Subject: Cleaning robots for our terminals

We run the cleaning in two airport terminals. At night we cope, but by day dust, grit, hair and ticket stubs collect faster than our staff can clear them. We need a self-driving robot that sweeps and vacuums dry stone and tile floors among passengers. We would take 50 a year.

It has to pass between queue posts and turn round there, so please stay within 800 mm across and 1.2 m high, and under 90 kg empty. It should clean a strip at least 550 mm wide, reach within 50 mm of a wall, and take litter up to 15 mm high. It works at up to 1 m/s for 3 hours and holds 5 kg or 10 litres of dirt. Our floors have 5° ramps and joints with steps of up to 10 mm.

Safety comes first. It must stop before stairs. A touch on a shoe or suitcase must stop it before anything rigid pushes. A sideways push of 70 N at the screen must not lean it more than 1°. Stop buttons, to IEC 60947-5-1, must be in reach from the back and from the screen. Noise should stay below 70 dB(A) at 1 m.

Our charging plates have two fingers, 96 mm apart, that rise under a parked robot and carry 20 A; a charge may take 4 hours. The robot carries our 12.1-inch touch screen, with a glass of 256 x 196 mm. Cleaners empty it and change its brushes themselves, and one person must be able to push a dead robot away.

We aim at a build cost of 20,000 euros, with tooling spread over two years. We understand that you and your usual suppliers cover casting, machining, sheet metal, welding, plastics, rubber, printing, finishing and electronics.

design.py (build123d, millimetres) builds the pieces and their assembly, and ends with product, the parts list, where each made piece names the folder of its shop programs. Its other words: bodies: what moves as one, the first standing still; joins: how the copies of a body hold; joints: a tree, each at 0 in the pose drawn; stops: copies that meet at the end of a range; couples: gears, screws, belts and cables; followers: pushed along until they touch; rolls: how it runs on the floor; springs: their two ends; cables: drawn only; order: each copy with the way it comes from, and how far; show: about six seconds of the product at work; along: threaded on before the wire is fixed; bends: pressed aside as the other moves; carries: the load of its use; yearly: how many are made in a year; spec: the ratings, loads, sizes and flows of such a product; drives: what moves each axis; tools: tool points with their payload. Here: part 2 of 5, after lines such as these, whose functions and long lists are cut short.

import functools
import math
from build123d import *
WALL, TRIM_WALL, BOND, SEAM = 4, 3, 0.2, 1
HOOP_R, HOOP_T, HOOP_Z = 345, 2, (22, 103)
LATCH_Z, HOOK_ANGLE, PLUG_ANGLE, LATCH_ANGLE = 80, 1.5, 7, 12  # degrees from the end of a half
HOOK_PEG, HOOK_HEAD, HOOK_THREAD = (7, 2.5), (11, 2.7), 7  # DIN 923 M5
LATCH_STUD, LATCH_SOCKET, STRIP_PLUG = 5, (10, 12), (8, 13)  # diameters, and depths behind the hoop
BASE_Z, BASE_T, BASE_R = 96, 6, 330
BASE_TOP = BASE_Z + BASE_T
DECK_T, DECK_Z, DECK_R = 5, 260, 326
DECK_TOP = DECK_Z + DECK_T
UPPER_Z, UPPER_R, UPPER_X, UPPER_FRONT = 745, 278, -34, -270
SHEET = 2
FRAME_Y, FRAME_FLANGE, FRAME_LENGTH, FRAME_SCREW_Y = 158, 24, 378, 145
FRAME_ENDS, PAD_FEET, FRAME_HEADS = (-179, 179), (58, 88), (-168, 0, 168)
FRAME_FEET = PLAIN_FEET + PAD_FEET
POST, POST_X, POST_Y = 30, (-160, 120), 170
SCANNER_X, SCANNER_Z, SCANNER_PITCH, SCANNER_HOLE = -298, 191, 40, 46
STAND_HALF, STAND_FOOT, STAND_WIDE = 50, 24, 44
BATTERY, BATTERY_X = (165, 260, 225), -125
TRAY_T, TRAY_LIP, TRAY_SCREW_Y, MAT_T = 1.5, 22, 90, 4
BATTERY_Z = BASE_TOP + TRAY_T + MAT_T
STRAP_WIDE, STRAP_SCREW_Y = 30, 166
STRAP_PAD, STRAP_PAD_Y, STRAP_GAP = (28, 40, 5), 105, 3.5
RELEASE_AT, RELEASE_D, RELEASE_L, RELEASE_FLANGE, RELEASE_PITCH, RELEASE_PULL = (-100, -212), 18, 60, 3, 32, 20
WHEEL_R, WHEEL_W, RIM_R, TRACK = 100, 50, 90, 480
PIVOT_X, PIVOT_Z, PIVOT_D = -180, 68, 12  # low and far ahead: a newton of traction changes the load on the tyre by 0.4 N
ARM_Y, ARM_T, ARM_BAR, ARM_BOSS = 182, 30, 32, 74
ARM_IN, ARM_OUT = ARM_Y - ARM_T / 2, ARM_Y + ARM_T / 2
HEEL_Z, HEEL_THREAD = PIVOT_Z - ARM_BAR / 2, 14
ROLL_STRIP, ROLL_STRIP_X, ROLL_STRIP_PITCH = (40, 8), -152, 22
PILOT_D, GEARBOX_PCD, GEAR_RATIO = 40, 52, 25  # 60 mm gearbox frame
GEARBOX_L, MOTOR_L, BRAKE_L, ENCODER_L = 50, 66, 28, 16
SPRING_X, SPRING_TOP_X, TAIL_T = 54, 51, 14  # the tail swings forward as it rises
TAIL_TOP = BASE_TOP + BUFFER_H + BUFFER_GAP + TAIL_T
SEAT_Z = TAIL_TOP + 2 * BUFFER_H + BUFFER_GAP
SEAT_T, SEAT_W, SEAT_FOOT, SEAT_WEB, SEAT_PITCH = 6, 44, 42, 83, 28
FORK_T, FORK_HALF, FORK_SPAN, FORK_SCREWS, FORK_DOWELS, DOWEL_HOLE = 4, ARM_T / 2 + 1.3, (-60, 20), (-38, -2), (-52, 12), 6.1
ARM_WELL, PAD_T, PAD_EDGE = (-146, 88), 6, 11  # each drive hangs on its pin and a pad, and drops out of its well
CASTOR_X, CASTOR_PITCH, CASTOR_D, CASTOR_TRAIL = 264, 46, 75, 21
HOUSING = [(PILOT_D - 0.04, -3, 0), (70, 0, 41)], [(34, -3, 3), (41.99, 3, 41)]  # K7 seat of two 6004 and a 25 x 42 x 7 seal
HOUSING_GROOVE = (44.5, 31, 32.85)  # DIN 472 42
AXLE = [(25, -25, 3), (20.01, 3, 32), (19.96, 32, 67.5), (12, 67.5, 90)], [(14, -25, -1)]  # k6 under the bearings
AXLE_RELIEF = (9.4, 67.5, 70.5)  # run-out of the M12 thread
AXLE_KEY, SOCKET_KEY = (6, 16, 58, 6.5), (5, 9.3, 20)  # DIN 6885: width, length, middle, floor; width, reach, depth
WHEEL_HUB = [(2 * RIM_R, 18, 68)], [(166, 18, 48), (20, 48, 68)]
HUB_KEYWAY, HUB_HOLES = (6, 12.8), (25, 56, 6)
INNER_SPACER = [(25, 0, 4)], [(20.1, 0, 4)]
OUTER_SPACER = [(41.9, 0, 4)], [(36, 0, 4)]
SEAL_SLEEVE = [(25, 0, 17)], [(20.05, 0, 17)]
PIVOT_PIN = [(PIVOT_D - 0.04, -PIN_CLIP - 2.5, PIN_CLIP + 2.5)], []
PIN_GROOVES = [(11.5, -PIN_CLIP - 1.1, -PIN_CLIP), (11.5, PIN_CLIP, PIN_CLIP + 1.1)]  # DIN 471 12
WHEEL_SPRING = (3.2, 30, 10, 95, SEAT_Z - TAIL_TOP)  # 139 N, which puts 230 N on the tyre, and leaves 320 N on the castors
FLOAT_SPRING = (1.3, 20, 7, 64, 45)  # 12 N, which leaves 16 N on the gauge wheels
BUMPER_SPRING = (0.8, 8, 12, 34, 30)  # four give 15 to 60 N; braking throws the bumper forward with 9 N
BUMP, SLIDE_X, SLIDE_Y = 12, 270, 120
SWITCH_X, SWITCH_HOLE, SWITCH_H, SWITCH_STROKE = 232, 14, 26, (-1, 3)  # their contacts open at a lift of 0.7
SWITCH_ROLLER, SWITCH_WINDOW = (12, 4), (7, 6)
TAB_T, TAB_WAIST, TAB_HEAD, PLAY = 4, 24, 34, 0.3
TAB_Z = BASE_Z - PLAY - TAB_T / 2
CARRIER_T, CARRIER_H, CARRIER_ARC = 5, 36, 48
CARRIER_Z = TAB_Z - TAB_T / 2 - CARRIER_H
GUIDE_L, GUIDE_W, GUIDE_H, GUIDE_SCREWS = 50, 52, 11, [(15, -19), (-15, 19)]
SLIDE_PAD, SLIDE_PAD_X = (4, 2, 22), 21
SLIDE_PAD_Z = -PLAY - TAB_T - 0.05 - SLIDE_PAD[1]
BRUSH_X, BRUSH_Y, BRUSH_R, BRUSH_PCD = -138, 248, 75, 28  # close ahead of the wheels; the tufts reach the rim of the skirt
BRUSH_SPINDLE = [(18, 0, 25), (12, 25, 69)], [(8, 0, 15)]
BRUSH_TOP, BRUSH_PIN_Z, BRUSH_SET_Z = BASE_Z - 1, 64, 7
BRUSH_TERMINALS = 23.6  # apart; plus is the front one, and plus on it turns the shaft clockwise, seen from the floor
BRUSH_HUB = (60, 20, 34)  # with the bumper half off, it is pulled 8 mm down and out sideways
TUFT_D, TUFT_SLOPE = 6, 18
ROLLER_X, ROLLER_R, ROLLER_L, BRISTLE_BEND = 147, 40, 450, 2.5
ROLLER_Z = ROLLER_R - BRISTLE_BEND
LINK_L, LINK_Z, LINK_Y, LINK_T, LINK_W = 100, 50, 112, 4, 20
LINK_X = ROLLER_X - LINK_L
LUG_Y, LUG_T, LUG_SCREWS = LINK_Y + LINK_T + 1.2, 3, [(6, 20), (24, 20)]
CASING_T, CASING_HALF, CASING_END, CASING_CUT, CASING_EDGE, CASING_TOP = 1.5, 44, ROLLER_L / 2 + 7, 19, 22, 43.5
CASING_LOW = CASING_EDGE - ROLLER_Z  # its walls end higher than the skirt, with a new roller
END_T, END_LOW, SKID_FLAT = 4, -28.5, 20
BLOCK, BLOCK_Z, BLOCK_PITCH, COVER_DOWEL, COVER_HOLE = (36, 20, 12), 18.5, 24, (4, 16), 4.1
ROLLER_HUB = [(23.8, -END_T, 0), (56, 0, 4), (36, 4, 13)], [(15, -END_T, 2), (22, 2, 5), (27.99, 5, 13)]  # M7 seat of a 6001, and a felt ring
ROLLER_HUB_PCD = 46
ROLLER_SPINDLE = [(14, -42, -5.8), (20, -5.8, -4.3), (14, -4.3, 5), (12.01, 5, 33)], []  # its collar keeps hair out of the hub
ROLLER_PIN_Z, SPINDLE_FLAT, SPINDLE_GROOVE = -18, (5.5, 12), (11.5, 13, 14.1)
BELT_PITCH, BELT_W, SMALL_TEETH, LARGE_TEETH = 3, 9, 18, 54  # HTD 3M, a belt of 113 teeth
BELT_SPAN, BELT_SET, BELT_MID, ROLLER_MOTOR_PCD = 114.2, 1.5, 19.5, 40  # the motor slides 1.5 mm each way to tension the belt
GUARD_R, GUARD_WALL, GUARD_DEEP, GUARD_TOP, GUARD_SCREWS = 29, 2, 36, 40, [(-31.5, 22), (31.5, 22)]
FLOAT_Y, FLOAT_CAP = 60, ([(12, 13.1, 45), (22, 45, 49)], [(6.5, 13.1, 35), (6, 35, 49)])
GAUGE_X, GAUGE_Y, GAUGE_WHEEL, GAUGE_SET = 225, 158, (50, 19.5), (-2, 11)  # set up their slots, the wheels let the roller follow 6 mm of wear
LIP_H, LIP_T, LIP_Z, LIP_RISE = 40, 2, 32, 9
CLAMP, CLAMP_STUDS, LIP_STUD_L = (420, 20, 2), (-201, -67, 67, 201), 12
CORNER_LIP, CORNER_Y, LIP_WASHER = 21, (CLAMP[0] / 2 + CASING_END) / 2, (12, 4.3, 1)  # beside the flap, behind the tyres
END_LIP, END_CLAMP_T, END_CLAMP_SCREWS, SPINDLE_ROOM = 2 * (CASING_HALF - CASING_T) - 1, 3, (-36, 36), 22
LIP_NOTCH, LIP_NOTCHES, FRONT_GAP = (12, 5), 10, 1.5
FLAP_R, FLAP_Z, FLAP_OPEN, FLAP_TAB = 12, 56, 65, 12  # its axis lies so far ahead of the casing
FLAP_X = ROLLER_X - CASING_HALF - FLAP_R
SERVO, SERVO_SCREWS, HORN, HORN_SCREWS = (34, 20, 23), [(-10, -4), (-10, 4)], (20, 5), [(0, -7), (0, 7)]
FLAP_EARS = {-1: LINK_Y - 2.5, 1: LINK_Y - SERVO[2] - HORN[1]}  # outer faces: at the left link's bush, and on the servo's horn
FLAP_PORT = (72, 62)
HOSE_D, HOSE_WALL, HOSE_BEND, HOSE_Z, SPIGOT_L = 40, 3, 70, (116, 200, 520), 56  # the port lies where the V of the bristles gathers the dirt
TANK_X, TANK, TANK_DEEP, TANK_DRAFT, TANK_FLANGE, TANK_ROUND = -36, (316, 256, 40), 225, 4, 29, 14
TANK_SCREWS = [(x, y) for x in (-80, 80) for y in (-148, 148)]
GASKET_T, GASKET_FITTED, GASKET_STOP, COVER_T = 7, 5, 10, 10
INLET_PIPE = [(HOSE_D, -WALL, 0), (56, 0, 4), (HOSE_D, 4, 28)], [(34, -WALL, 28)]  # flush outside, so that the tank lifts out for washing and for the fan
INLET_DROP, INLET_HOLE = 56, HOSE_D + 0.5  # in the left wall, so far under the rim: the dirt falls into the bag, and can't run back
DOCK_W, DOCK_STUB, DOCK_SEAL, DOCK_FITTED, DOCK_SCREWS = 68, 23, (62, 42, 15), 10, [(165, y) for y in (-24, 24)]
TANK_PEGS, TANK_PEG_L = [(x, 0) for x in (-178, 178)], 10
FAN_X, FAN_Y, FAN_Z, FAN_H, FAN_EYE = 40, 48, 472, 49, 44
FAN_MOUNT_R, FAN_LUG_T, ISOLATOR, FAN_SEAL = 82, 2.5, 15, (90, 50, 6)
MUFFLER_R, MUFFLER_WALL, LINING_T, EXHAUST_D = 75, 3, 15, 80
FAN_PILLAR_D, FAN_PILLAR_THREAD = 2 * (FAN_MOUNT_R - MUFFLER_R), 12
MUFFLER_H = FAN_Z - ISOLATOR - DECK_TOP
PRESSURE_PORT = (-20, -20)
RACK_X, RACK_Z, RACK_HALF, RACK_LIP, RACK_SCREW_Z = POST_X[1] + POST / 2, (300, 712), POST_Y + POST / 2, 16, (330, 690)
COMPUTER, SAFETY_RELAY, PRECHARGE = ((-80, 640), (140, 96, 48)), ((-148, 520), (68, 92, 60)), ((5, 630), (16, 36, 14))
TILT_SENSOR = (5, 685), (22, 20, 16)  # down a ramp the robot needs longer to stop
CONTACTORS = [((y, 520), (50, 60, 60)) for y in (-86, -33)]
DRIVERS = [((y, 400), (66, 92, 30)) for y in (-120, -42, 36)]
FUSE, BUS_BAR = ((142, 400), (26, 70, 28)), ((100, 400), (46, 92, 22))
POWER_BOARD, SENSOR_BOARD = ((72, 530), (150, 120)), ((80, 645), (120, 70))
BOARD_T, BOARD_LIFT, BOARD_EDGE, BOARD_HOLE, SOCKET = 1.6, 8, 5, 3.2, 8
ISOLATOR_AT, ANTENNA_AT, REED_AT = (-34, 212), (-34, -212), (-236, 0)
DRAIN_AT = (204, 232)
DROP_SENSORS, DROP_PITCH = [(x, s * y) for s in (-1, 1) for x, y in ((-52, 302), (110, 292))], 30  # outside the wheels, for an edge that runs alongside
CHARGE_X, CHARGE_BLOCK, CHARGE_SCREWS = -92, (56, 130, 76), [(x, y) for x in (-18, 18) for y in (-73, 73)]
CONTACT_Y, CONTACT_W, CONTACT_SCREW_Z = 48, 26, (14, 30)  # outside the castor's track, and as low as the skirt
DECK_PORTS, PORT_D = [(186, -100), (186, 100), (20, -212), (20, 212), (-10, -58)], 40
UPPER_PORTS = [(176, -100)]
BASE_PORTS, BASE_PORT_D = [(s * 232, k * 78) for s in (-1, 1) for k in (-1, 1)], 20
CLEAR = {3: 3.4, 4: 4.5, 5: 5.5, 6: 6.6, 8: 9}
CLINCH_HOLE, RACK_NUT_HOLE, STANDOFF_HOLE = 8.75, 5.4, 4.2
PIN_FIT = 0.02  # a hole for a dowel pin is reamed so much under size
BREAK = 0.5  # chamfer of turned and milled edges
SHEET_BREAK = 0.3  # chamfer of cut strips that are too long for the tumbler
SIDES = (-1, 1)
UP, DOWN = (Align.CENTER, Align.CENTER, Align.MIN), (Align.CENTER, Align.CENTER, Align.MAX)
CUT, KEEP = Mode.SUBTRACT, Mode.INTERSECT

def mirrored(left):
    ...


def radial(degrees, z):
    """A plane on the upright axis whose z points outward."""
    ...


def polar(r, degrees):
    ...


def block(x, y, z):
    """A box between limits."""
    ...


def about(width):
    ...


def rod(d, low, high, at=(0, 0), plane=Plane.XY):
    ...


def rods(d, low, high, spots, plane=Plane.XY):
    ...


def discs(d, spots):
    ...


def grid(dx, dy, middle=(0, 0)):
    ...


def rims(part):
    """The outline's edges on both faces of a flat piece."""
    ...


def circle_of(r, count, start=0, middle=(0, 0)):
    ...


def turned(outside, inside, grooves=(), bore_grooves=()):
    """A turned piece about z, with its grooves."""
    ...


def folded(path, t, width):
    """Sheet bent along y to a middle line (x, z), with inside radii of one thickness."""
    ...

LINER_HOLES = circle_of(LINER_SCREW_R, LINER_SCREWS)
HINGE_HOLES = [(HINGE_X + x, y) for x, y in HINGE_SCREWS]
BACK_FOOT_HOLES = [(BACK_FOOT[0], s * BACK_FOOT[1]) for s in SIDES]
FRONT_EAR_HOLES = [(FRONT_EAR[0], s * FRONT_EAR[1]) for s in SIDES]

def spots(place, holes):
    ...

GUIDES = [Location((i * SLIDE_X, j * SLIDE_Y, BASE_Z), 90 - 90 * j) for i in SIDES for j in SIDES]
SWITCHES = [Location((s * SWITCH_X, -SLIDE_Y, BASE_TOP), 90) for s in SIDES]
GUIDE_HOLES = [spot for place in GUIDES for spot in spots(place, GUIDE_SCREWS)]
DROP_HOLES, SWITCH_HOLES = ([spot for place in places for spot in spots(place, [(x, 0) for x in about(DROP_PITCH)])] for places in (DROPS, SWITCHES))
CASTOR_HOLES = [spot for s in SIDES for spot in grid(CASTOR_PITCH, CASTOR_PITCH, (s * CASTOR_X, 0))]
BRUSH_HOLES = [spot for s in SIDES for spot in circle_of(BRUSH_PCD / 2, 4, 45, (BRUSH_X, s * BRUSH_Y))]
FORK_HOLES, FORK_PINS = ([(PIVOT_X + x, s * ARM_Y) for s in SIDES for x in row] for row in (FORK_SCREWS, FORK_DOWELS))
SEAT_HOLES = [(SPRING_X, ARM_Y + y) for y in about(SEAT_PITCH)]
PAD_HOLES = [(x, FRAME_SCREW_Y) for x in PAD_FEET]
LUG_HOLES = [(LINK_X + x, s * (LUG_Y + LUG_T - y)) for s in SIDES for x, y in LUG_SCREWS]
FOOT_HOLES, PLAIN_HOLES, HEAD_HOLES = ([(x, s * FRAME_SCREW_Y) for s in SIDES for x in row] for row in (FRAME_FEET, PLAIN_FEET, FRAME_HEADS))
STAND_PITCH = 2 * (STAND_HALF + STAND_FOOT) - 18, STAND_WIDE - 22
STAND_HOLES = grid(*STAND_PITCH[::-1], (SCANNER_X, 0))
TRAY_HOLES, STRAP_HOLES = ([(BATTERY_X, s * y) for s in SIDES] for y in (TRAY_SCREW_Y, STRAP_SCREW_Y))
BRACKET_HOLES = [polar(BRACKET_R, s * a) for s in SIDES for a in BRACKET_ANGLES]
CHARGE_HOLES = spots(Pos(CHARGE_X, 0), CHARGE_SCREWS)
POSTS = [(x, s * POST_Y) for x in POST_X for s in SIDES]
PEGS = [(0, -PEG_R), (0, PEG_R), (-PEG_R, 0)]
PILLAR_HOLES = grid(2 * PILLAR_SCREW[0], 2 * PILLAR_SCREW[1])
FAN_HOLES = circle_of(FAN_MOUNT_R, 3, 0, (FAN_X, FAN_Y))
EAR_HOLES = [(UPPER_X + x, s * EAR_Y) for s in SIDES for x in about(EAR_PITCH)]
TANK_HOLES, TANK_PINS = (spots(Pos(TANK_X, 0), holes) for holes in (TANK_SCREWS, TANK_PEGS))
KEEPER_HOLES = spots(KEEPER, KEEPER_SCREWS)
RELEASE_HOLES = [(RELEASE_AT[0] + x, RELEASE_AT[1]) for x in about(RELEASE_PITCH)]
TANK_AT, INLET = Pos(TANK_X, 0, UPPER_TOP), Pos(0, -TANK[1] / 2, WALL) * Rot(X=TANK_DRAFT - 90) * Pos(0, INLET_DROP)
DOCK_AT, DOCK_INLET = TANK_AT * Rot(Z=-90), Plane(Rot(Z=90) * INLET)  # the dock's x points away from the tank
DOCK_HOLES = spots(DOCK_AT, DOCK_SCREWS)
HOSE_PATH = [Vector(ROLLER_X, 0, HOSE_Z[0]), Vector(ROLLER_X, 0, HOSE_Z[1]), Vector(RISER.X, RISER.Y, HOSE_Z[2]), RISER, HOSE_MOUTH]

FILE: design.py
HOSE_PORT = HOSE_PATH[1] + (HOSE_PATH[2] - HOSE_PATH[1]) * (DECK_Z + DECK_T / 2 - HOSE_Z[1]) / (HOSE_Z[2] - HOSE_Z[1])


def make_base_plate():
    with BuildPart() as part:
        with BuildSketch(mode=Mode.PRIVATE) as well:  # for the gearmotors, arms and wheels
            Rectangle(76, TRACK)
            Rectangle(54, TRACK + 98)
            inner = (TRACK - WHEEL_W - 8) / 2
            with Locations(*[(sum(ARM_WELL) / 2, s * (FRAME_Y + inner) / 2) for s in SIDES]):
                Rectangle(ARM_WELL[1] - ARM_WELL[0], inner - FRAME_Y)
            with Locations(*[(-2, s * TRACK / 2) for s in SIDES]):
                Rectangle(2 * WHEEL_R + 14, WHEEL_W + 8)
            fillet(well.vertices(), 1.5)
        with BuildSketch():
            Circle(BASE_R)
            add(well.sketch, mode=CUT)
            with Locations((ROLLER_X + 1, CASING_END + 14)):  # for the belt drive
                RectangleRounded(68, 34, 3, mode=CUT)
            with Locations((ROLLER_X, 0)):
                SlotOverall(HOSE_D + 28, HOSE_D + 12, mode=CUT)
            with Locations((ROLLER_X, FLOAT_Y)):
                SlotOverall(24, 8, mode=CUT)
            with Locations(*[Pos(Z=-BASE_Z) * place for place in GUIDES]):
                Rectangle(BUMPER_SPRING[4], BUMPER_SPRING[1] - 0.4, mode=CUT)
            add(discs(22.3, [(BRUSH_X, s * BRUSH_Y) for s in SIDES]) + discs(BASE_PORT_D, [*BASE_PORTS, FLAP_PORT]) + discs(13, DROP_SENSORS), mode=CUT)
            add(discs(SWITCH_HOLE, [tuple(place.position)[:2] for place in SWITCHES]), mode=CUT)
            add(discs(CLEAR[3], BRUSH_HOLES) + discs(CLEAR[4], BRACKET_HOLES) + discs(CLEAR[5], CASTOR_HOLES) + discs(CLEAR[6], FOOT_HOLES + FORK_HOLES), mode=CUT)
            add(discs(3, DROP_HOLES + SWITCH_HOLES) + discs(4, GUIDE_HOLES + CHARGE_HOLES) + discs(5, LUG_HOLES + STAND_HOLES + TRAY_HOLES + [DRAIN_AT]), mode=CUT)
            add(discs(6 - PIN_FIT, FORK_PINS), mode=CUT)
        extrude(amount=BASE_T)
    return part.part


def make_lower_deck():
    with BuildPart() as part:
        with BuildSketch():
            Circle(DECK_R)
            with Locations((BATTERY_X, 0)):
                RectangleRounded(BATTERY[0] + 2, BATTERY[1] + 2, 10, mode=CUT)
            add(discs(HOSE_D + 36, [(HOSE_PORT.X, HOSE_PORT.Y)]) + discs(EXHAUST_D, [(FAN_X, FAN_Y)]) + discs(PORT_D, DECK_PORTS), mode=CUT)
            add(discs(CLEAR[8], POSTS) + discs(CLEAR[6], HEAD_HOLES) + discs(CLEAR[4], PILLAR_HOLES + FAN_HOLES), mode=CUT)
            add(discs(4, LINER_HOLES) + discs(5, STRAP_HOLES + BACK_FOOT_HOLES) + discs(6 - PIN_FIT, PEGS), mode=CUT)
        extrude(amount=DECK_T)
    return part.part


REED_HOLES = [(REED_AT[0], REED_AT[1] + y) for y in about(30)]


def make_upper_deck():
    with BuildPart() as part:
        with BuildSketch():
            with Locations((UPPER_X, 0)):
                Circle(UPPER_R)
            with Locations((UPPER_FRONT, 0)):
                Rectangle(100, 600, align=(Align.MAX, Align.CENTER), mode=CUT)
            with Locations((TANK_X, 0)):
                add(tank_plan(2 * WALL + 1), mode=CUT)
            add(discs(PORT_D, UPPER_PORTS) + discs(22.5, [ISOLATOR_AT]) + discs(12, [ANTENNA_AT]) + discs(CLEAR[8], POSTS) + discs(CLEAR[5], HINGE_HOLES), mode=CUT)
            add(discs(RELEASE_D + 1, [RELEASE_AT]) + discs(3, REED_HOLES) + discs(4, KEEPER_HOLES + RELEASE_HOLES) + discs(5, EAR_HOLES + FRONT_EAR_HOLES + TANK_HOLES), mode=CUT)
            add(discs(CLEAR[4], DOCK_HOLES) + discs(6 - PIN_FIT, TANK_PINS), mode=CUT)
        extrude(amount=DECK_T)
    return part.part


FRAME_H = DECK_Z - BASE_TOP
FRAME_PATH = [(-FRAME_FLANGE, SHEET / 2), (-SHEET / 2, SHEET / 2), (-SHEET / 2, FRAME_H - SHEET / 2), (-FRAME_FLANGE, FRAME_H - SHEET / 2)]


def make_side_frame():
    """A channel between base plate and lower deck that bridges the gearmotor."""
    with BuildPart() as part:
        add(folded(FRAME_PATH, SHEET, FRAME_LENGTH))
        with BuildSketch(Plane.YZ):
            RectangleRounded(80, 104, 36)
            with Locations(*[(s * 112, FRAME_H / 2) for s in SIDES]):
                RectangleRounded(90, 100, 20)
        extrude(amount=-FRAME_FLANGE, mode=CUT)
        for row, z in ((FRAME_FEET, 0), (FRAME_HEADS, FRAME_H - SHEET)):
            add(rods(CLINCH_HOLE, z, z + SHEET, [(FRAME_SCREW_Y - FRAME_Y, y) for y in row]), mode=CUT)
    return part.part


def hat(half, foot, high):
    """The middle line of a hat section: half its inner width, its feet, and its height over all."""
    side = [(half + SHEET / 2, high - SHEET / 2), (half + SHEET / 2, SHEET / 2), (half + foot, SHEET / 2)]
    return [(-x, z) for x, z in side[::-1]] + side


STAND_PATH = hat(STAND_HALF, STAND_FOOT, SCANNER_Z - BASE_TOP)
STRAP_PATH = hat(BATTERY[1] / 2 + SHEET, 44, BATTERY_Z + BATTERY[2] + STRAP_GAP + SHEET - DECK_TOP)


def make_front_frame():
    with BuildPart() as part:
        add(folded(STAND_PATH, SHEET, STAND_WIDE))
        add(rods(CLEAR[5], 0, SHEET, grid(*STAND_PITCH)) + rods(CLEAR[3], 0, 100, [(x, 0) for x in about(SCANNER_PITCH)]), mode=CUT)
    return part.part


def make_battery_strap():
    with BuildPart() as part:
        add(folded(STRAP_PATH, SHEET, STRAP_WIDE))
        add(rods(CLEAR[5], 0, SHEET, [(s * STRAP_SCREW_Y, 0) for s in SIDES]), mode=CUT)
    return part.part


def make_strap_pad():
    with BuildPart() as part:
        with BuildSketch():
            RectangleRounded(*STRAP_PAD[:2], 3)
        extrude(amount=STRAP_PAD[2])
    return part.part


TRAY_HALF = BATTERY[0] / 2 + PLAY + TRAY_T / 2
TRAY_PATH = [(-TRAY_HALF, TRAY_LIP), (-TRAY_HALF, TRAY_T / 2), (TRAY_HALF, TRAY_T / 2), (TRAY_HALF, TRAY_LIP)]


def make_battery_tray():
    with BuildPart() as part:
        add(folded(TRAY_PATH, TRAY_T, BATTERY[1]))
        add(rods(CLEAR[5], 0, TRAY_T, [(0, s * TRAY_SCREW_Y) for s in SIDES]), mode=CUT)
    return part.part


def make_battery_mat():
    with BuildPart() as part:
        with BuildSketch():
            RectangleRounded(BATTERY[0] - 5, BATTERY[1] - 4, 8)
            add(discs(14, [(0, s * TRAY_SCREW_Y) for s in SIDES]), mode=CUT)
        extrude(amount=MAT_T)
    return part.part


def post_section():
    """Profile 30 x 30, slot 8."""
    with BuildSketch() as section:
        RectangleRounded(POST, POST, 2)
        with PolarLocations(POST / 2, 4):
            half = [(1, 4.1), (-2.1, 4.1), (-2.1, 8.25), (-4.8, 8.25), (-9, 4)]
            Polygon(*half, *[(x, -y) for x, y in half[::-1]], align=None, mode=CUT)
        Circle(3.4, mode=CUT)
    return section.sketch


POST_L, POST_THREAD = UPPER_Z - DECK_TOP, 20


def make_post():
    with BuildPart() as part:
        extrude(post_section(), amount=POST_L)
        add([rod(8, 0, POST_THREAD), rod(8, POST_L - POST_THREAD, POST_L)], mode=CUT)
    return part.part


def board_holes(size):
    return [(i * (size[0] / 2 - BOARD_EDGE), j * (size[1] / 2 - BOARD_EDGE)) for i in (-1, 0, 1) for j in SIDES]


UNIT_HOLES = [(y, z + s * (size[1] / 2 + 5)) for (y, z), size in (COMPUTER, SAFETY_RELAY, *CONTACTORS, PRECHARGE, TILT_SENSOR, FUSE, BUS_BAR, *DRIVERS) for s in SIDES]
BOARD_HOLES = [spot for middle, size in (POWER_BOARD, SENSOR_BOARD) for spot in spots(Pos(*middle), board_holes(size))]
RACK_HOLES = [(s * POST_Y, z) for s in SIDES for z in RACK_SCREW_Z]
RACK_PATH = [(RACK_LIP, RACK_Z[0]), (SHEET / 2, RACK_Z[0]), (SHEET / 2, RACK_Z[1]), (RACK_LIP, RACK_Z[1])]


def make_board_rack():
    with BuildPart() as part:
        add(folded(RACK_PATH, SHEET, 2 * RACK_HALF))
        with BuildSketch(Plane.YZ):
            add(discs(RACK_NUT_HOLE, UNIT_HOLES) + discs(STANDOFF_HOLE, BOARD_HOLES) + discs(CLEAR[5], RACK_HOLES))
        extrude(amount=SHEET, mode=CUT)
    return part.part


def bare_board(size):
    with BuildPart() as part:
        with BuildSketch():
            Rectangle(*size)
            add(discs(BOARD_HOLE, board_holes(size)), mode=CUT)
        extrude(amount=BOARD_T)
    return part.part


def make_power_board():
    return bare_board(POWER_BOARD[1])


def make_sensor_board():
    return bare_board(SENSOR_BOARD[1])


def make_charging_block():
    length, width, high = CHARGE_BLOCK
    with BuildPart() as part:
        Box(length, width, high, align=UP)
        chamfer(part.edges().filter_by(Axis.Y).group_by(Axis.Z)[0], 3)
        add(block(about(length), about(width + 32), (high - 3, high)))
        add(block((3 - length / 2, length / 2 - 11), about(width - 6), (4, high)), mode=CUT)
        add(rods(CLEAR[4], high - 3, high, CHARGE_SCREWS), mode=CUT)
        add(rods(5, length / 2 - 9, length / 2, [(s * CONTACT_Y, z) for s in SIDES for z in CONTACT_SCREW_Z], Plane.YZ), mode=CUT)
    return part.part


CONTACT_X = CHARGE_BLOCK[0] / 2
CONTACT_PATH = [(3 - CONTACT_X, -SHEET / 2), (CONTACT_X + SHEET / 2, -SHEET / 2), (CONTACT_X + SHEET / 2, CONTACT_SCREW_Z[1] + 8)]


def make_charging_contact():
    with BuildPart() as part:
        add(folded(CONTACT_PATH, SHEET, CONTACT_W))
        add(rods(CLEAR[4], CONTACT_X, CONTACT_X + SHEET, [(0, z) for z in CONTACT_SCREW_Z], Plane.YZ), mode=CUT)
    return part.part


# ================================================================ wheel drives
ARM_PIVOT = (PIVOT_X, PIVOT_Z - WHEEL_R)
BUSH_D = 14
GEARBOX_HOLES = circle_of(GEARBOX_PCD / 2, 4, 45)
HEEL_HOLES = [ROLL_STRIP_X + x for x in about(ROLL_STRIP_PITCH)]
ROLL_STRIP_HOLES = grid(ROLL_STRIP_PITCH, 2 * ARM_Y)


def arm_outline():
    """A bar from the pivot to the axle, with a flat heel for the anti-roll strip and a tail for the spring."""
    top, end, heel = TAIL_TOP - WHEEL_R, SPRING_X + 16, (ROLL_STRIP_X + ROLL_STRIP[0] / 2 + 4, HEEL_Z - WHEEL_R)
    with BuildSketch() as outline:
        Circle(ARM_BOSS / 2)
        SlotCenterPoint((ARM_PIVOT[0] / 2, ARM_PIVOT[1] / 2), ARM_PIVOT, ARM_BAR)
        Polygon(ARM_PIVOT, (PIVOT_X, heel[1]), heel, (0, -ARM_BAR / 2), align=None)
        Polygon((-70, 0), (30, 0), (30, top - TAIL_T), (end, top - TAIL_T), (end, top), (10, top), align=None)
        fillet([v for v in outline.vertices() if v.X > SPRING_X], 3)
        fillet([outline.vertices().sort_by_distance((*p, 0))[0] for p in ((30, top - TAIL_T), (30, 22), (10, top), (-63, 5), (-29, -23), heel)], 10)
    return outline.sketch


def make_swing_arm():
    with BuildPart() as part:
        extrude(arm_outline(), amount=ARM_T / 2, both=True)
        add([rod(PILOT_D, *about(ARM_T)), rod(BUSH_D, *about(ARM_T), ARM_PIVOT)], mode=CUT)
        chamfer(part.faces().filter_by(Plane.XY).edges(), BREAK)
        add([rod(6, WHEEL_R - TAIL_TOP, WHEEL_R - TAIL_TOP + TAIL_T, (SPRING_X, 0), Plane.XZ), *rods(CLEAR[5], *about(ARM_T), GEARBOX_HOLES)], mode=CUT)
        add(rods(6, WHEEL_R - HEEL_Z - HEEL_THREAD, WHEEL_R - HEEL_Z, [(x, 0) for x in HEEL_HOLES], Plane.XZ), mode=CUT)
    return part.part


def make_anti_roll_strip():
    with BuildPart() as part:
        with BuildSketch():
            RectangleRounded(ROLL_STRIP[0], 2 * ARM_OUT, 4)
            add(discs(CLEAR[6], ROLL_STRIP_HOLES), mode=CUT)
        extrude(amount=ROLL_STRIP[1])
        chamfer(rims(part), SHEET_BREAK)
    return part.part


FORK_H = BASE_Z - PIVOT_Z
FORK_PATH = [(s * (FORK_HALF + FORK_T / 2), z) for s, z in ((-1, FORK_H + 13), (-1, FORK_T / 2), (1, FORK_T / 2), (1, FORK_H + 13))]


def make_pivot_fork():
    with BuildPart() as part:
        with Locations((0, sum(FORK_SPAN) / 2)):
            add(folded(FORK_PATH, FORK_T, FORK_SPAN[1] - FORK_SPAN[0]))
        add([rod(PIVOT_D, -30, 30, (0, FORK_H), Plane.YZ), *rods(CLEAR[6], 0, FORK_T, [(0, y) for y in FORK_SCREWS])], mode=CUT)
        add(rods(DOWEL_HOLE, 0, FORK_T, [(0, y) for y in FORK_DOWELS]), mode=CUT)
    return part.part


SEAT_H = SEAT_Z - BASE_TOP
SEAT_PATH = [(SPRING_TOP_X - 20, SEAT_H + SEAT_T / 2), (SEAT_WEB, SEAT_H + SEAT_T / 2), (SEAT_WEB, -SEAT_T / 2), (SEAT_FOOT, -SEAT_T / 2)]


def make_spring_seat():
    with BuildPart() as part:
        add(folded(SEAT_PATH, SEAT_T, SEAT_W))
        add([rod(CLEAR[6], SEAT_H, SEAT_H + SEAT_T, (SPRING_TOP_X, 0)), *rods(6, -SEAT_T, 0, [(SPRING_X, y) for y in (0, *about(SEAT_PITCH))])], mode=CUT)
    return part.part


def make_seat_pad():
    """Drawn for the right side; turned over, it fits the left."""
    inner, back, outer = FRAME_SCREW_Y - PAD_EDGE, PAD_FEET[-1] + PAD_EDGE, SEAT_HOLES[1][1] + PAD_EDGE
    with BuildPart() as part:
        with BuildSketch():
            with Locations((SEAT_FOOT, inner)):
                RectangleRounded(back - SEAT_FOOT, outer - inner, 4, align=Align.MIN)
            add(discs(CLEAR[6], PAD_HOLES + SEAT_HOLES), mode=CUT)
        extrude(amount=PAD_T / 2, both=True)
    return part.part


def make_pivot_pin():
    return turned(*PIVOT_PIN, PIN_GROOVES)


def make_bearing_housing():
    with BuildPart() as part:
        add(turned(*HOUSING, bore_grooves=[HOUSING_GROOVE]))
        add(rods(CLEAR[5], 0, 50, GEARBOX_HOLES), mode=CUT)
    return part.part


def make_axle():
    width, length, middle, floor = AXLE_KEY
    mouth = AXLE[1][0][1]
    with BuildPart() as part:
        add(turned(*AXLE, [AXLE_RELIEF]))
        with BuildSketch(Plane.YZ.offset(floor)):
            with Locations((0, middle)):
                SlotOverall(length, width - 0.02, rotation=90)  # P9
        extrude(amount=10, mode=CUT)
        add(block((0, SOCKET_KEY[1]), about(SOCKET_KEY[0]), (mouth, mouth + SOCKET_KEY[2])), mode=CUT)
    return part.part


def make_wheel_hub():
    with BuildPart() as part:
        add(turned(*WHEEL_HUB))
        add([block((0, HUB_KEYWAY[1]), about(HUB_KEYWAY[0]), (0, 100)), *rods(HUB_HOLES[0], 0, 100, circle_of(*HUB_HOLES[1:]))], mode=CUT)
    return part.part


def make_tyre():
    with BuildPart() as part:
        Cylinder(WHEEL_R, WHEEL_W)
        fillet(part.edges().filter_by(GeomType.CIRCLE), 4)
        Hole(RIM_R + 0.05)
    return part.part


def make_inner_spacer():
    return turned(*INNER_SPACER)


def make_outer_spacer():
    return turned(*OUTER_SPACER)


def make_seal_sleeve():
    return turned(*SEAL_SLEEVE)


def ring(outside, inside, high, edge=0):
    with BuildPart() as part:
        with BuildSketch():
            Circle(outside / 2)
            Circle(inside / 2, mode=CUT)
        extrude(amount=high)
        if edge:
            chamfer(part.edges().filter_by(GeomType.CIRCLE), edge)
    return part.part


def coil(wire, outside, turns, free, fitted):
    # the room that the coils take
    return ring(outside, outside - 2 * wire, fitted)


def make_wheel_spring():
    return coil(*WHEEL_SPRING)


def make_float_spring():
    return coil(*FLOAT_SPRING)


def make_bumper_spring():
    return coil(*BUMPER_SPRING)


# ================================================================ bumper
HOOP_ARC = 179.8
# Holes: diameter, degrees from the middle, height
HOOP_HOLES = [(d, s * (90 - a), LATCH_Z - HOOP_Z[0]) for s in SIDES for d, a in ((CLEAR[LATCH_STUD], LATCH_ANGLE), (STRIP_PLUG[0] + PLAY, PLUG_ANGLE))]
HOOP_HOOKS = [(s * (90 - HOOK_ANGLE), LATCH_Z - HOOP_Z[0]) for s in SIDES]
CARRIER_HOLES = [(d, s * a, LATCH_Z - CARRIER_Z) for s in SIDES for d, a in ((5, HOOK_ANGLE), (STRIP_PLUG[0], PLUG_ANGLE), (LATCH_SOCKET[0], LATCH_ANGLE))]


def hook_slot():
    """It takes a peg at the origin, and flares toward its mouth at +x."""
    r = (HOOK_PEG[0] + PLAY) / 2
    with BuildSketch() as slot:
        Circle(r)
        Polygon((0, -r), (4, -r), (12, -r - 4), (12, r + 4), (4, r), (0, r), align=None)
    return slot.sketch


def rolled(inside, t, high, arc, holes=(), hooks=()):
    """A strip that is rolled to an arc about +x. Its hooks open toward the nearer end."""
    with BuildPart() as part:
        with BuildSketch(Plane.XZ.rotated((0, 0, -arc / 2))):
            with Locations((inside, 0)):
                Rectangle(t, high, align=Align.MIN)
        revolve(axis=Axis.Z, revolution_arc=arc)
        for d, degrees, z in holes:
            add(rod(d, inside - 1, inside + t + 1, plane=radial(degrees, z)), mode=CUT)
        for degrees, z in hooks:
            with BuildSketch(radial(degrees, z).offset(inside - 1)):
                add(hook_slot(), rotation=-math.copysign(90, degrees))
            extrude(amount=t + 2, mode=CUT)
    return part.part


def make_bumper_hoop():
    """One half; with its skirt and strip it slides off sideways, for the brushes and the belt. It is carried by its rims and ends, which are chamfered."""
    with BuildPart() as part:
        add(rolled(HOOP_R, HOOP_T, HOOP_Z[1] - HOOP_Z[0], HOOP_ARC, HOOP_HOLES, HOOP_HOOKS))
        chamfer(part.edges().filter_by(Axis.Z), BREAK)  # the short ends
        levels = part.edges().filter_by(GeomType.CIRCLE).group_by(Axis.Z)
        chamfer(levels[0] + levels[-1], SHEET_BREAK)
    return part.part


def make_bumper_carrier():
    return rolled(HOOP_R - CARRIER_T, CARRIER_T, CARRIER_H, CARRIER_ARC, CARRIER_HOLES)


def make_bumper_tab():
    """Its shoulders end the travel; one window takes the spring, and the edges of the other lift the roller of a switch."""
    waist, cam = GUIDE_L / 2 + BUMP, SWITCH_X - SLIDE_X
    with BuildPart() as part:
        with BuildSketch():
            with Locations((cam - BUMP - 5, 0)):
                Rectangle(150, TAB_HEAD, align=(Align.MIN, Align.CENTER))
            with Locations((-SLIDE_X, -SLIDE_Y)):
                Circle(HOOP_R - 1, mode=KEEP)
            with Locations(*[(0, s * (TAB_WAIST / 2 + 10)) for s in SIDES]):
                Rectangle(2 * waist, 20, mode=CUT)
            Rectangle(BUMPER_SPRING[4], BUMPER_SPRING[1] + 2 * PLAY, mode=CUT)
            with Locations((cam, 0)):
                Rectangle(*SWITCH_WINDOW, mode=CUT)
        extrude(amount=TAB_T / 2, both=True)
    return part.part

def make_bumper_guide():
    with BuildPart() as part:
        Box(GUIDE_L, GUIDE_W, GUIDE_H, align=DOWN)
        fillet(part.edges().filter_by(Axis.Z), 3)
        add(block(about(GUIDE_L), about(TAB_WAIST + 2 * PLAY), (-TAB_T - 2 * PLAY, 0)), mode=CUT)
        add(block(about(BUMPER_SPRING[4]), about(BUMPER_SPRING[1] + 2 * PLAY), (TAB_Z - BASE_Z - BUMPER_SPRING[1] / 2 - PLAY, 0)), mode=CUT)
        with Locations(*[(s * SLIDE_PAD_X, 0, SLIDE_PAD_Z) for s in SIDES]):
            Box(SLIDE_PAD[0] + PLAY, SLIDE_PAD[2] + PLAY, SLIDE_PAD[1], align=UP, mode=CUT)
        add(rods(CLEAR[4], -GUIDE_H, 0, GUIDE_SCREWS), mode=CUT)
    return part.part


def make_slide_pad():
    with BuildPart() as part:
        Box(*SLIDE_PAD)
    return part.part


# ================================================================ brushes
def make_brush_spindle():
    """Drawn from the motor's end: its z points at the floor."""
    with BuildPart() as part:
        add(turned(*BRUSH_SPINDLE))
        add([rod(4 - PIN_FIT, -10, 10, (0, BRUSH_PIN_Z), Plane.YZ), rod(4, 0, 10, (0, BRUSH_SET_Z), Plane.YZ)], mode=CUT)
    return part.part


CASING_SIDE = [(CASING_HALF - CASING_T / 2 - CASING_CUT, CASING_TOP - CASING_T / 2), (CASING_HALF - CASING_T / 2, CASING_TOP - CASING_T / 2 - CASING_CUT), (CASING_HALF - CASING_T / 2, CASING_LOW)]
CASING_PATH = [(-x, z) for x, z in CASING_SIDE[::-1]] + CASING_SIDE


def make_roller_casing():
    with BuildPart() as part:
        add(folded(CASING_PATH, CASING_T, 2 * CASING_END))
        add(rod(HOSE_D - 2 * CASING_T, 0, 50), mode=CUT)
        for wall, row in (((-CASING_HALF, 0), about(2 * CORNER_Y)), ((0, CASING_HALF), CLAMP_STUDS)):
            add(rods(4, *wall, [(y, LIP_Z - ROLLER_Z) for y in row], Plane.YZ), mode=CUT)
    return part.part


ROLLER_HUB_HOLES = circle_of(ROLLER_HUB_PCD / 2, 3, 90)
ROLLER_MOTOR_HOLES = circle_of(ROLLER_MOTOR_PCD / 2, 4, 45, (0, BELT_SPAN))
COVER_SCREW = (CASING_HALF + BLOCK[0] / 2, BLOCK_Z)
COVER_PINS = [(COVER_SCREW[0] + x, BLOCK_Z) for x in about(BLOCK_PITCH)]


def end_plate_outline():
    """Closes the casing; its lower edge is a skid that guards the pulley and lifts the brush head over a threshold."""
    side = [(SKID_FLAT / 2, END_LOW), (CASING_HALF, CASING_LOW), (CASING_HALF, CASING_TOP - CASING_CUT), (CASING_HALF - CASING_CUT, CASING_TOP)]
    with BuildSketch() as outline:
        Polygon(*side, *[(-x, z) for x, z in side[::-1]], align=None)
        add(discs(24, [(0, 0)]) + discs(4, ROLLER_HUB_HOLES) + discs(CLEAR[4], [(x, LIP_Z - ROLLER_Z) for x in END_CLAMP_SCREWS]), mode=CUT)
    return outline.sketch


def make_drive_end_plate():
    with BuildPart() as part:
        with BuildSketch():
            add(end_plate_outline())
            with Locations((0, BELT_SPAN)):
                Circle(29)
                Rectangle(44, BELT_SPAN - CASING_TOP + 2, align=(Align.CENTER, Align.MAX))
                SlotCenterToCenter(2 * BELT_SET, 25.4, rotation=90, mode=CUT)
                Rectangle(10, 40, align=(Align.CENTER, Align.MIN), mode=CUT)  # the motor's shaft drops in here
            with Locations(*ROLLER_MOTOR_HOLES):
                SlotCenterToCenter(2 * BELT_SET, CLEAR[4], rotation=90, mode=CUT)
            add(discs(4, GUARD_SCREWS), mode=CUT)
        extrude(amount=END_T)
    return part.part


def guard_outline(r):
    with BuildSketch() as outline:
        Circle(r)
        side = [polar(r, 12), (r - 5, GUARD_TOP)]
        Polygon(*side, *[(-x, z) for x, z in side[::-1]], align=None)
    return outline.sketch


def make_belt_guard():
    """A cup over the roller's pulley, with a gap at the bottom that lets grit out."""
    with BuildPart() as part:
        with BuildSketch():
            add([guard_outline(GUARD_R + GUARD_WALL), *discs(10, GUARD_SCREWS)])
            add(discs(CLEAR[4], GUARD_SCREWS), mode=CUT)
            with Locations((0, END_LOW + 0.5)):
                Rectangle(100, 10, align=(Align.CENTER, Align.MAX), mode=CUT)
        extrude(amount=GUARD_DEEP)
        with BuildSketch():
            add(guard_outline(GUARD_R))
            Rectangle(28, 50, align=(Align.CENTER, Align.MAX))
        extrude(amount=GUARD_DEEP - GUARD_WALL, mode=CUT)
    return part.part


def make_roller_end_cover():
    with BuildPart() as part:
        with BuildSketch():
            add(end_plate_outline())
            with Locations((CASING_HALF + BLOCK[0] + 2, BLOCK_Z)):
                RectangleRounded(BLOCK[0] + 12, BLOCK[2] + 4, 4, align=(Align.MAX, Align.CENTER))
            add(discs(CLEAR[5], [COVER_SCREW]) + discs(COVER_HOLE, COVER_PINS), mode=CUT)
        extrude(amount=END_T)
    return part.part


def make_cover_block():
    with BuildPart() as part:
        Box(*BLOCK)
        add([rod(5, *about(BLOCK[1]), plane=Plane.XZ), *rods(COVER_DOWEL[0] - PIN_FIT, *about(BLOCK[1]), [(x, 0) for x in about(BLOCK_PITCH)], Plane.XZ)], mode=CUT)
    return part.part


def make_hose_spigot():
    return ring(HOSE_D, HOSE_D - 2 * CASING_T, SPIGOT_L)


FLAP_EYE = (FLAP_X - LINK_X, FLAP_Z - LINK_Z)


def make_roller_link():
    """Cranked up over the litter flap. The left one takes the flap's bush, the right one its servo."""
    end, (low, high) = LINK_L - CASING_HALF, (FLAP_EYE[1] + z for z in about(LINK_W))
    with BuildPart() as part:
        with BuildSketch():
            Circle(LINK_W / 2)
            Polygon((0, -LINK_W / 2), (8, -LINK_W / 2), (18, low), (end, low), (end, high), (26, high), (0, LINK_W / 2), align=None)
            add(discs(10, [(0, 0), FLAP_EYE]) + discs(CLEAR[3], spots(Pos(*FLAP_EYE), SERVO_SCREWS)), mode=CUT)
        extrude(amount=LINK_T / 2, both=True)
    return part.part


def make_flap_blade():
    """Drawn from the floor, like the lips; its x points to the left. Shut, its tabs lie on the casing."""
    with BuildPart() as part:
        with BuildSketch():
            with Locations((0, CASING_EDGE)):
                RectangleRounded(CLAMP[0], FLAP_Z - FLAP_R - CASING_EDGE, 2, align=(Align.CENTER, Align.MIN))
            with Locations(*[(-s * (y - FLAP_TAB / 2), FLAP_Z) for s, y in FLAP_EARS.items()]):
                Rectangle(FLAP_TAB, FLAP_R, align=(Align.CENTER, Align.MAX))
            add(discs(4, [(x, LIP_Z) for x in CLAMP_STUDS]), mode=CUT)
        extrude(amount=CASING_T)
    return part.part


def make_flap_ear():
    """Drawn from the flap's axis; its straight edge is welded to a tab of the blade."""
    r, edge = FLAP_R - 1, FLAP_R - CASING_T
    with BuildPart() as part:
        with BuildSketch():
            Circle(r)
            Rectangle(r, r, align=(Align.MIN, Align.MAX))
            with Locations((edge, 0)):
                Rectangle(r, 2 * FLAP_R, align=(Align.MIN, Align.CENTER), mode=CUT)
            add(discs(CLEAR[6], [(0, 0)]) + discs(CLEAR[3], HORN_SCREWS), mode=CUT)
        extrude(amount=SHEET / 2, both=True)
    return part.part


def make_wheel_lug():
    """Welded to the casing's back and shoulder, it arches over the lip's clamp; drawn from the gauge wheel's axle."""
    (low, high), axle = GAUGE_SET, GAUGE_WHEEL[0] / 2
    wall, foot, knee = ROLLER_X + CASING_HALF - GAUGE_X, LIP_H + LIP_RISE + 1 - axle, ROLLER_Z + CASING_TOP - CASING_CUT - axle
    with BuildPart() as part:
        with BuildSketch() as side:
            Polygon((wall, foot), (wall + 9, foot), (-9, high - 4), (-9, low - 7.5), (9, low - 7.5), (9, high + 10), (wall + 6, knee + 10), (wall - 10, knee + 10), (wall, knee), align=None)
            fillet([v for v in side.vertices() if v.X > wall + 1], 4)
            with Locations((0, (low + high) / 2)):
                SlotCenterToCenter(high - low, CLEAR[6], rotation=90, mode=CUT)
        extrude(amount=LUG_T)
    return part.part


LUG_PATH = [(LUG_T / 2, LINK_Z - BASE_Z - LINK_W / 2), (LUG_T / 2, -LUG_T / 2), (LUG_SCREWS[0][1] + 10, -LUG_T / 2)]


@functools.cache
def make_right_link_lug():
    """Its x points inward, its y to the back."""
    eye, back = LINK_Z - BASE_Z, LUG_SCREWS[1][0] + 9
    with BuildPart() as part:
        add(folded(LUG_PATH, LUG_T, 100))
        with BuildSketch(Plane.YZ) as side:
            Polygon((-3, 0), (-3, -22), (-10, eye + 10), (-10, eye - 10), (10, eye - 10), (back, -22), (back, 0), align=None)
            fillet(side.vertices().group_by(Axis.Y)[0], 5)
            add(discs(CLEAR[6], [(0, eye)]), mode=CUT)
        extrude(amount=50, both=True, mode=KEEP)
        add(rods(CLEAR[5], -LUG_T, 0, [(out, x) for x, out in LUG_SCREWS]), mode=CUT)
    return part.part


def make_left_link_lug():
    return mirrored(make_right_link_lug())


def make_roller_hub():
    with BuildPart() as part:
        add(turned(*ROLLER_HUB))
        add(rods(CLEAR[4], 0, 4, circle_of(ROLLER_HUB_PCD / 2, 3)), mode=CUT)
    return part.part


def make_roller_spindle():
    end = ROLLER_SPINDLE[0][-1][2]
    with BuildPart() as part:
        add(turned(*ROLLER_SPINDLE, [SPINDLE_GROOVE]))
        add([rod(4 - PIN_FIT, -10, 10, (0, ROLLER_PIN_Z), Plane.YZ), block((SPINDLE_FLAT[0], 10), about(20), (end - SPINDLE_FLAT[1], end))], mode=CUT)
    return part.part


def make_float_cap():
    return turned(*FLOAT_CAP)


def open_slots(width, low, row):
    """Slots that are open at the top, with their round ends about the height low."""
    with BuildSketch() as slots:
        with Locations(*[(x, low + LIP_H / 2) for x in row]):
            SlotCenterToCenter(LIP_H, width, rotation=90)
    return slots.sketch


def rubber_lip(length, screws, gap=0, cuts=None):
    """Drawn from the floor."""
    with BuildPart() as part:
        with BuildSketch():
            with Locations((0, gap)):
                RectangleRounded(length, LIP_H - gap, 1, align=(Align.CENTER, Align.MIN))
            add(open_slots(CLEAR[4], LIP_Z - LIP_RISE, screws), mode=CUT)
            if cuts:
                add(cuts, mode=CUT)
        extrude(amount=LIP_T)
    return part.part


def make_floor_lip():
    return rubber_lip(2 * CASING_END, CLAMP_STUDS)


def make_front_lip():
    with BuildSketch() as notches:
        with Locations((0, FRONT_GAP)):
            with GridLocations(CLAMP[0] / LIP_NOTCHES, 0, LIP_NOTCHES, 1):
                RectangleRounded(LIP_NOTCH[0], 2 * LIP_NOTCH[1], 2)
    return rubber_lip(CLAMP[0], CLAMP_STUDS, FRONT_GAP, notches.sketch)


def make_corner_lip():
    return rubber_lip(CORNER_LIP, [0])


def make_end_lip():
    return rubber_lip(END_LIP, END_CLAMP_SCREWS, cuts=open_slots(SPINDLE_ROOM, ROLLER_Z - LIP_RISE, [0]))


def make_lip_clamp():
    with BuildPart() as part:
        with BuildSketch():
            RectangleRounded(*CLAMP[:2], 2)
            add(discs(CLEAR[4], [(x, 0) for x in CLAMP_STUDS]), mode=CUT)
        extrude(amount=CLAMP[2])
        chamfer(rims(part), SHEET_BREAK)
    return part.part


def make_end_clamp():
    with BuildPart() as part:
        with BuildSketch():
            RectangleRounded(END_LIP, CLAMP[1], 2)
            add([open_slots(SPINDLE_ROOM, ROLLER_Z - LIP_Z, [0]), *discs(4, [(x, 0) for x in END_CLAMP_SCREWS])], mode=CUT)
        extrude(amount=END_CLAMP_T)
    return part.part


# ================================================================ suction
def tank_plan(more):
    """The tank's mouth, so much larger all round."""
    with BuildSketch() as plan:
        RectangleRounded(TANK[0] + 2 * more, TANK[1] + 2 * more, TANK[2] + more)
    return plan.sketch


def tank_form(more):
    """The room in the tank and over its flange, grown by so much."""
    top, floor, slope = WALL - more, WALL - TANK_DEEP - more, math.tan(math.radians(TANK_DRAFT))
    with BuildPart() as part:
        extrude(Plane.XY.offset(top) * tank_plan(more * (1 - slope)), amount=floor - top, taper=TANK_DRAFT)
        fillet(part.edges().group_by(Axis.Z)[0], TANK_ROUND + more)
        add(block(about(TANK[0] + 100), about(TANK[1] + 100), (top, WALL + 10)))
        fillet(part.faces().filter_by(Plane.XY).sort_by(Axis.Z)[1].inner_wires()[0].edges(), 2 * WALL - more)
    return part.part


FAN_PORT = (FAN_EYE, (FAN_X - TANK_X, FAN_Y))
PRESSURE_HOLE = (8, (PRESSURE_PORT[0] - TANK_X, PRESSURE_PORT[1]))


def make_dust_tank():
    with BuildPart() as part:
        extrude(tank_plan(TANK_FLANGE), amount=300, both=True)
        add(tank_form(WALL), mode=KEEP)
        add(tank_form(0), mode=CUT)
        add([*[rod(d, -300, -100, at) for d, at in (FAN_PORT, PRESSURE_HOLE)], *rods(CLEAR[5], 0, WALL, TANK_SCREWS), *rods(CLEAR[6], 0, WALL, TANK_PEGS)], mode=CUT)
        add(INLET * rod(INLET_HOLE, -2 * WALL, WALL), mode=CUT)
    return part.part


def tank_lid(t, hole, opening=None):
    with BuildPart() as part:
        with BuildSketch():
            add(tank_plan(TANK_FLANGE))
            add(discs(hole, TANK_SCREWS), mode=CUT)
            if opening:
                add(tank_plan(opening), mode=CUT)
        extrude(amount=t)
    return part.part


def make_tank_gasket():
    return tank_lid(GASKET_T, GASKET_STOP, 2 * WALL)


def make_tank_cover():
    return tank_lid(COVER_T, CLEAR[5])


def make_inlet_pipe():
    return turned(*INLET_PIPE)


DOCK_FACE = -WALL - DOCK_FITTED
DOCK_FOOT, DOCK_TOP = DOCK_INLET.from_local_coords((0, DOCK_W / 2, DOCK_FACE - SHEET / 2)), -DECK_T - SHEET / 2
DOCK_PATH = [(DOCK_FOOT.X, DOCK_FOOT.Z), (DOCK_FOOT.X + (DOCK_TOP - DOCK_FOOT.Z) * math.tan(math.radians(TANK_DRAFT)), DOCK_TOP), (DOCK_SCREWS[0][0] + 9, DOCK_TOP)]


def make_hose_dock():
    with BuildPart() as part:
        add(folded(DOCK_PATH, SHEET, DOCK_W))
        add([rod(HOSE_D - 2 * CASING_T, 2 * DOCK_FACE, 0, plane=DOCK_INLET), *rods(RACK_NUT_HOLE, -DECK_T - SHEET, -DECK_T, DOCK_SCREWS)], mode=CUT)
    return part.part


def make_dock_stub():
    return ring(HOSE_D, HOSE_D - 2 * CASING_T, DOCK_STUB)


def make_dock_seal():
    return ring(*DOCK_SEAL)


def make_fan_seal():
    return ring(*FAN_SEAL)


def make_muffler():
    return ring(2 * MUFFLER_R, 2 * (MUFFLER_R - MUFFLER_WALL), MUFFLER_H)


def make_fan_pillar():
    with BuildPart() as part:
        Cylinder(FAN_PILLAR_D / 2, MUFFLER_H, align=UP)
        add([rod(4, 0, FAN_PILLAR_THREAD), rod(4, MUFFLER_H - FAN_PILLAR_THREAD, MUFFLER_H)], mode=CUT)
    return part.part


LINING = (2 * (MUFFLER_R - MUFFLER_WALL), 2 * (MUFFLER_R - MUFFLER_WALL - LINING_T), FAN_Z - DECK_TOP)


def make_muffler_lining():
    return ring(*LINING)


# ================================================================ bought units
def make_gearbox_case():
    with BuildPart() as part:
        Cylinder(30, GEARBOX_L, align=DOWN)
        Cylinder(PILOT_D / 2 - 0.02, 3, align=UP)
        chamfer(part.edges().group_by(Axis.Z)[-1], BREAK)
        add([rod(17.1, -14, 3), rod(46, 6 - GEARBOX_L, -14), rod(12.1, -GEARBOX_L, -14), *rods(5, -12, 0, GEARBOX_HOLES)], mode=CUT)
    return part.part


def make_gearbox_output():
    """The planet carriers and the keyed shaft."""
    with BuildPart() as part:
        add([rod(45, 7 - GEARBOX_L, -14.1), rod(17, -15, 4), rod(13.98, 4, 26)])
        chamfer(part.edges().group_by(Axis.Z)[-1], BREAK)
        add(block((0, 9), about(SOCKET_KEY[0] - 0.04), (7, 23)))
        add(rod(12.1, -GEARBOX_L, -24), mode=CUT)
    return part.part


def make_gearbox_sun():
    with BuildPart() as part:
        add(rod(12, 1 - GEARBOX_L, -24.1))
        add(rod(8, -GEARBOX_L, 16 - GEARBOX_L), mode=CUT)
    return part.part


def make_wheel_motor_stator():
    with BuildPart() as part:
        Cylinder(29, MOTOR_L, align=DOWN)
        chamfer(part.edges().filter_by(GeomType.CIRCLE), 1)
        add(block((24, 38), about(18), (-MOTOR_L + 6, -MOTOR_L + 24)))  # socket
        add([rod(31, 8 - MOTOR_L, -8), rod(8.1, -MOTOR_L, 0)], mode=CUT)
    return part.part


def make_wheel_motor_rotor():
    """With the brake's friction disc and the encoder's code disc."""
    with BuildPart() as part:
        add([rod(8, -MOTOR_L - BRAKE_L - 10, 16), rod(30, 8.1 - MOTOR_L, -8.1), rod(42, -MOTOR_L - 22, -MOTOR_L - 18), rod(28, -MOTOR_L - BRAKE_L - 8, -MOTOR_L - BRAKE_L - 7)])
    return part.part


def make_wheel_brake():
    with BuildPart() as part:
        Cylinder(28, BRAKE_L, align=DOWN)
        add([block((24, 34), about(10), (-14, -4)), block((24, 40), about(12), (-27, -17))])  # socket, and the release cam with its cable seat
        add([rod(44, -22.2, -17.8), rod(10, -BRAKE_L, 0)], mode=CUT)
    return part.part


def make_wheel_encoder():
    with BuildPart() as part:
        Cylinder(21, ENCODER_L, align=DOWN)
        add(block((18, 30), about(14), (-12, -4)))  # socket
        add(rod(34, 3 - ENCODER_L, 0), mode=CUT)
    return part.part


CASTOR_AXLE = (CASTOR_TRAIL, CASTOR_D / 2 - BASE_Z)


def make_castor_plate():
    with BuildPart() as part:
        with BuildSketch():
            RectangleRounded(60, 60, 4)
            add(discs(6, grid(CASTOR_PITCH, CASTOR_PITCH)), mode=CUT)
        extrude(amount=-2)
        add([rod(43, -9, 0), rod(10, -43, 0)])
    return part.part


def make_castor_fork():
    with BuildPart() as part:
        with BuildSketch(Plane.XZ):
            with Locations(CASTOR_AXLE):
                Circle(CASTOR_D / 2 + 3)
                Rectangle(200, 200, rotation=35, align=(Align.CENTER, Align.MAX), mode=CUT)
        extrude(amount=30.5, both=True)
        add([rod(22, -47, -9.2), rod(45, -9.5, 9.5, CASTOR_AXLE, Plane.XZ)])
        add([rod(CASTOR_D + 2, *span, CASTOR_AXLE, Plane.XZ) for span in ((-31, -9.5), (9.5, 31))], mode=CUT)
        add(rod(6, -27, 27, CASTOR_AXLE, Plane.XZ))
        add(rod(10.2, -43.2, 0), mode=CUT)
    return part.part


def make_castor_wheel():
    with BuildPart() as part:
        add(rod(CASTOR_D, 9.8, 31))
        fillet(part.edges().filter_by(GeomType.CIRCLE), 2.5)
        add([rod(54, 29.5, 31), rod(6.2, 0, 27.1)], mode=CUT)
        add(rod(18, 28, 31))
    return part.part


def make_brush_motor():
    with BuildPart() as part:
        add([rod(36, -39.5, 0), rod(35.8, -96.5, -39.5), rod(22, 0, 2.5), rod(11.5, -98.5, -96.5)])
        add([block((x - 0.25, x + 0.25), about(3.2), (-102.5, -96)) for x in about(BRUSH_TERMINALS)])  # terminals
        add([rod(8.2, -7, 3), *rods(3, -7, 0, circle_of(BRUSH_PCD / 2, 4, 45))], mode=CUT)
    return part.part


def make_brush_motor_shaft():
    with BuildPart() as part:
        add(rod(7.98, -7, 20))
        chamfer(part.edges().group_by(Axis.Z)[-1], 0.4)
        add(block((3, 5), about(8), (5, 20)), mode=CUT)
    return part.part


BRUSH_SOCKET = BRUSH_TOP - BRUSH_SPINDLE[0][-1][2]


def make_side_brush():
    """Its tufts are drawn as the floor bends them; free, they hang 6 mm lower."""
    d, low, high = BRUSH_HUB
    slope = Vector(-1, 0).rotate(Axis.Z, -TUFT_SLOPE)
    with BuildPart() as tuft:
        with BuildLine(Plane.XZ) as line:
            TangentArc((BRUSH_R - 1, -slope.X * TUFT_D / 2), (d / 2 - 4, (low + high) / 2), tangent=slope)
        with BuildSketch(line.line ^ 0):
            Circle(TUFT_D / 2)
        sweep()
    with BuildPart() as part:
        add(rod(*BRUSH_HUB))
        with PolarLocations(0, 16):
            add(tuft.part)
        add([rod(12.2, BRUSH_SOCKET, high), rod(10.2, BRUSH_SOCKET - 3, high), block(about(26), about(4.2), (BRUSH_TOP - BRUSH_PIN_Z - 3, high))], mode=CUT)
    return part.part


def make_gauge_wheel():
    d, width = GAUGE_WHEEL
    with BuildPart() as part:
        Cylinder(d / 2, width - 2)
        fillet(part.edges().filter_by(GeomType.CIRCLE), 3)
        Cylinder(7, width)
        Hole(4.1)
    return part.part


def make_roller_brush():
    """Six rows of bristles in a shallow V."""
    reach = ROLLER_R - BRISTLE_BEND  # every row is drawn as the floor bends it, 2.5 mm short of its free length
    with BuildSketch() as star:
        Circle(20)
        with PolarLocations(reach / 2, 6):
            SlotOverall(reach, 5)
    with BuildPart() as part:
        add(Solid.extrude_linear_with_rotation(star.face(), (0, 0, 0), (0, 0, ROLLER_L / 2), 60))
        add([rod(14.2, ROLLER_L / 2 - 34, ROLLER_L / 2), block(about(30), about(4.2), (ROLLER_L / 2 - 9.5, ROLLER_L / 2))], mode=CUT)
        mirror(about=Plane.XY)
    return part.part


def make_roller_motor():
    with BuildPart() as part:
        add([rod(57, -60, 0), rod(25, 0, 2), block((24, 37), about(16), (-56, -40))])
        add([rod(29, -52, -8), rod(8.1, -58, 2), *rods(4, -7, 0, circle_of(ROLLER_MOTOR_PCD / 2, 4, 45))], mode=CUT)
    return part.part


def make_roller_motor_rotor():
    with BuildPart() as part:
        add([rod(7.98, -57, 29), rod(28, -51.9, -8.1)])
        add(block((3.5, 5), about(8), (6, 29)), mode=CUT)
    return part.part


def make_flap_servo():
    """Its back lies on z = 0, and its output on the axis."""
    length, width, high = SERVO
    with BuildPart() as part:
        with BuildSketch():
            with Locations(((width - length) / 2, 0)):
                RectangleRounded(length, width, 2)
        extrude(amount=high)
        add([rod(6.1, high - 8, high), *rods(3, 0, 6, SERVO_SCREWS)], mode=CUT)
    return part.part


def make_servo_horn():
    (d, thick), high = HORN, SERVO[2]
    with BuildPart() as part:
        add([rod(6, high - 7.9, high + 1), rod(d, high + 0.2, high + thick)])
        add(rods(3, high, high + thick, HORN_SCREWS), mode=CUT)
    return part.part


BELT_LAND = 0.38  # from the pitch line to the pulley's outside
SMALL_SET_Z, LARGE_SET_Z = 8.5, 29


def pitch_r(teeth):
    return teeth * BELT_PITCH / 2 / math.pi
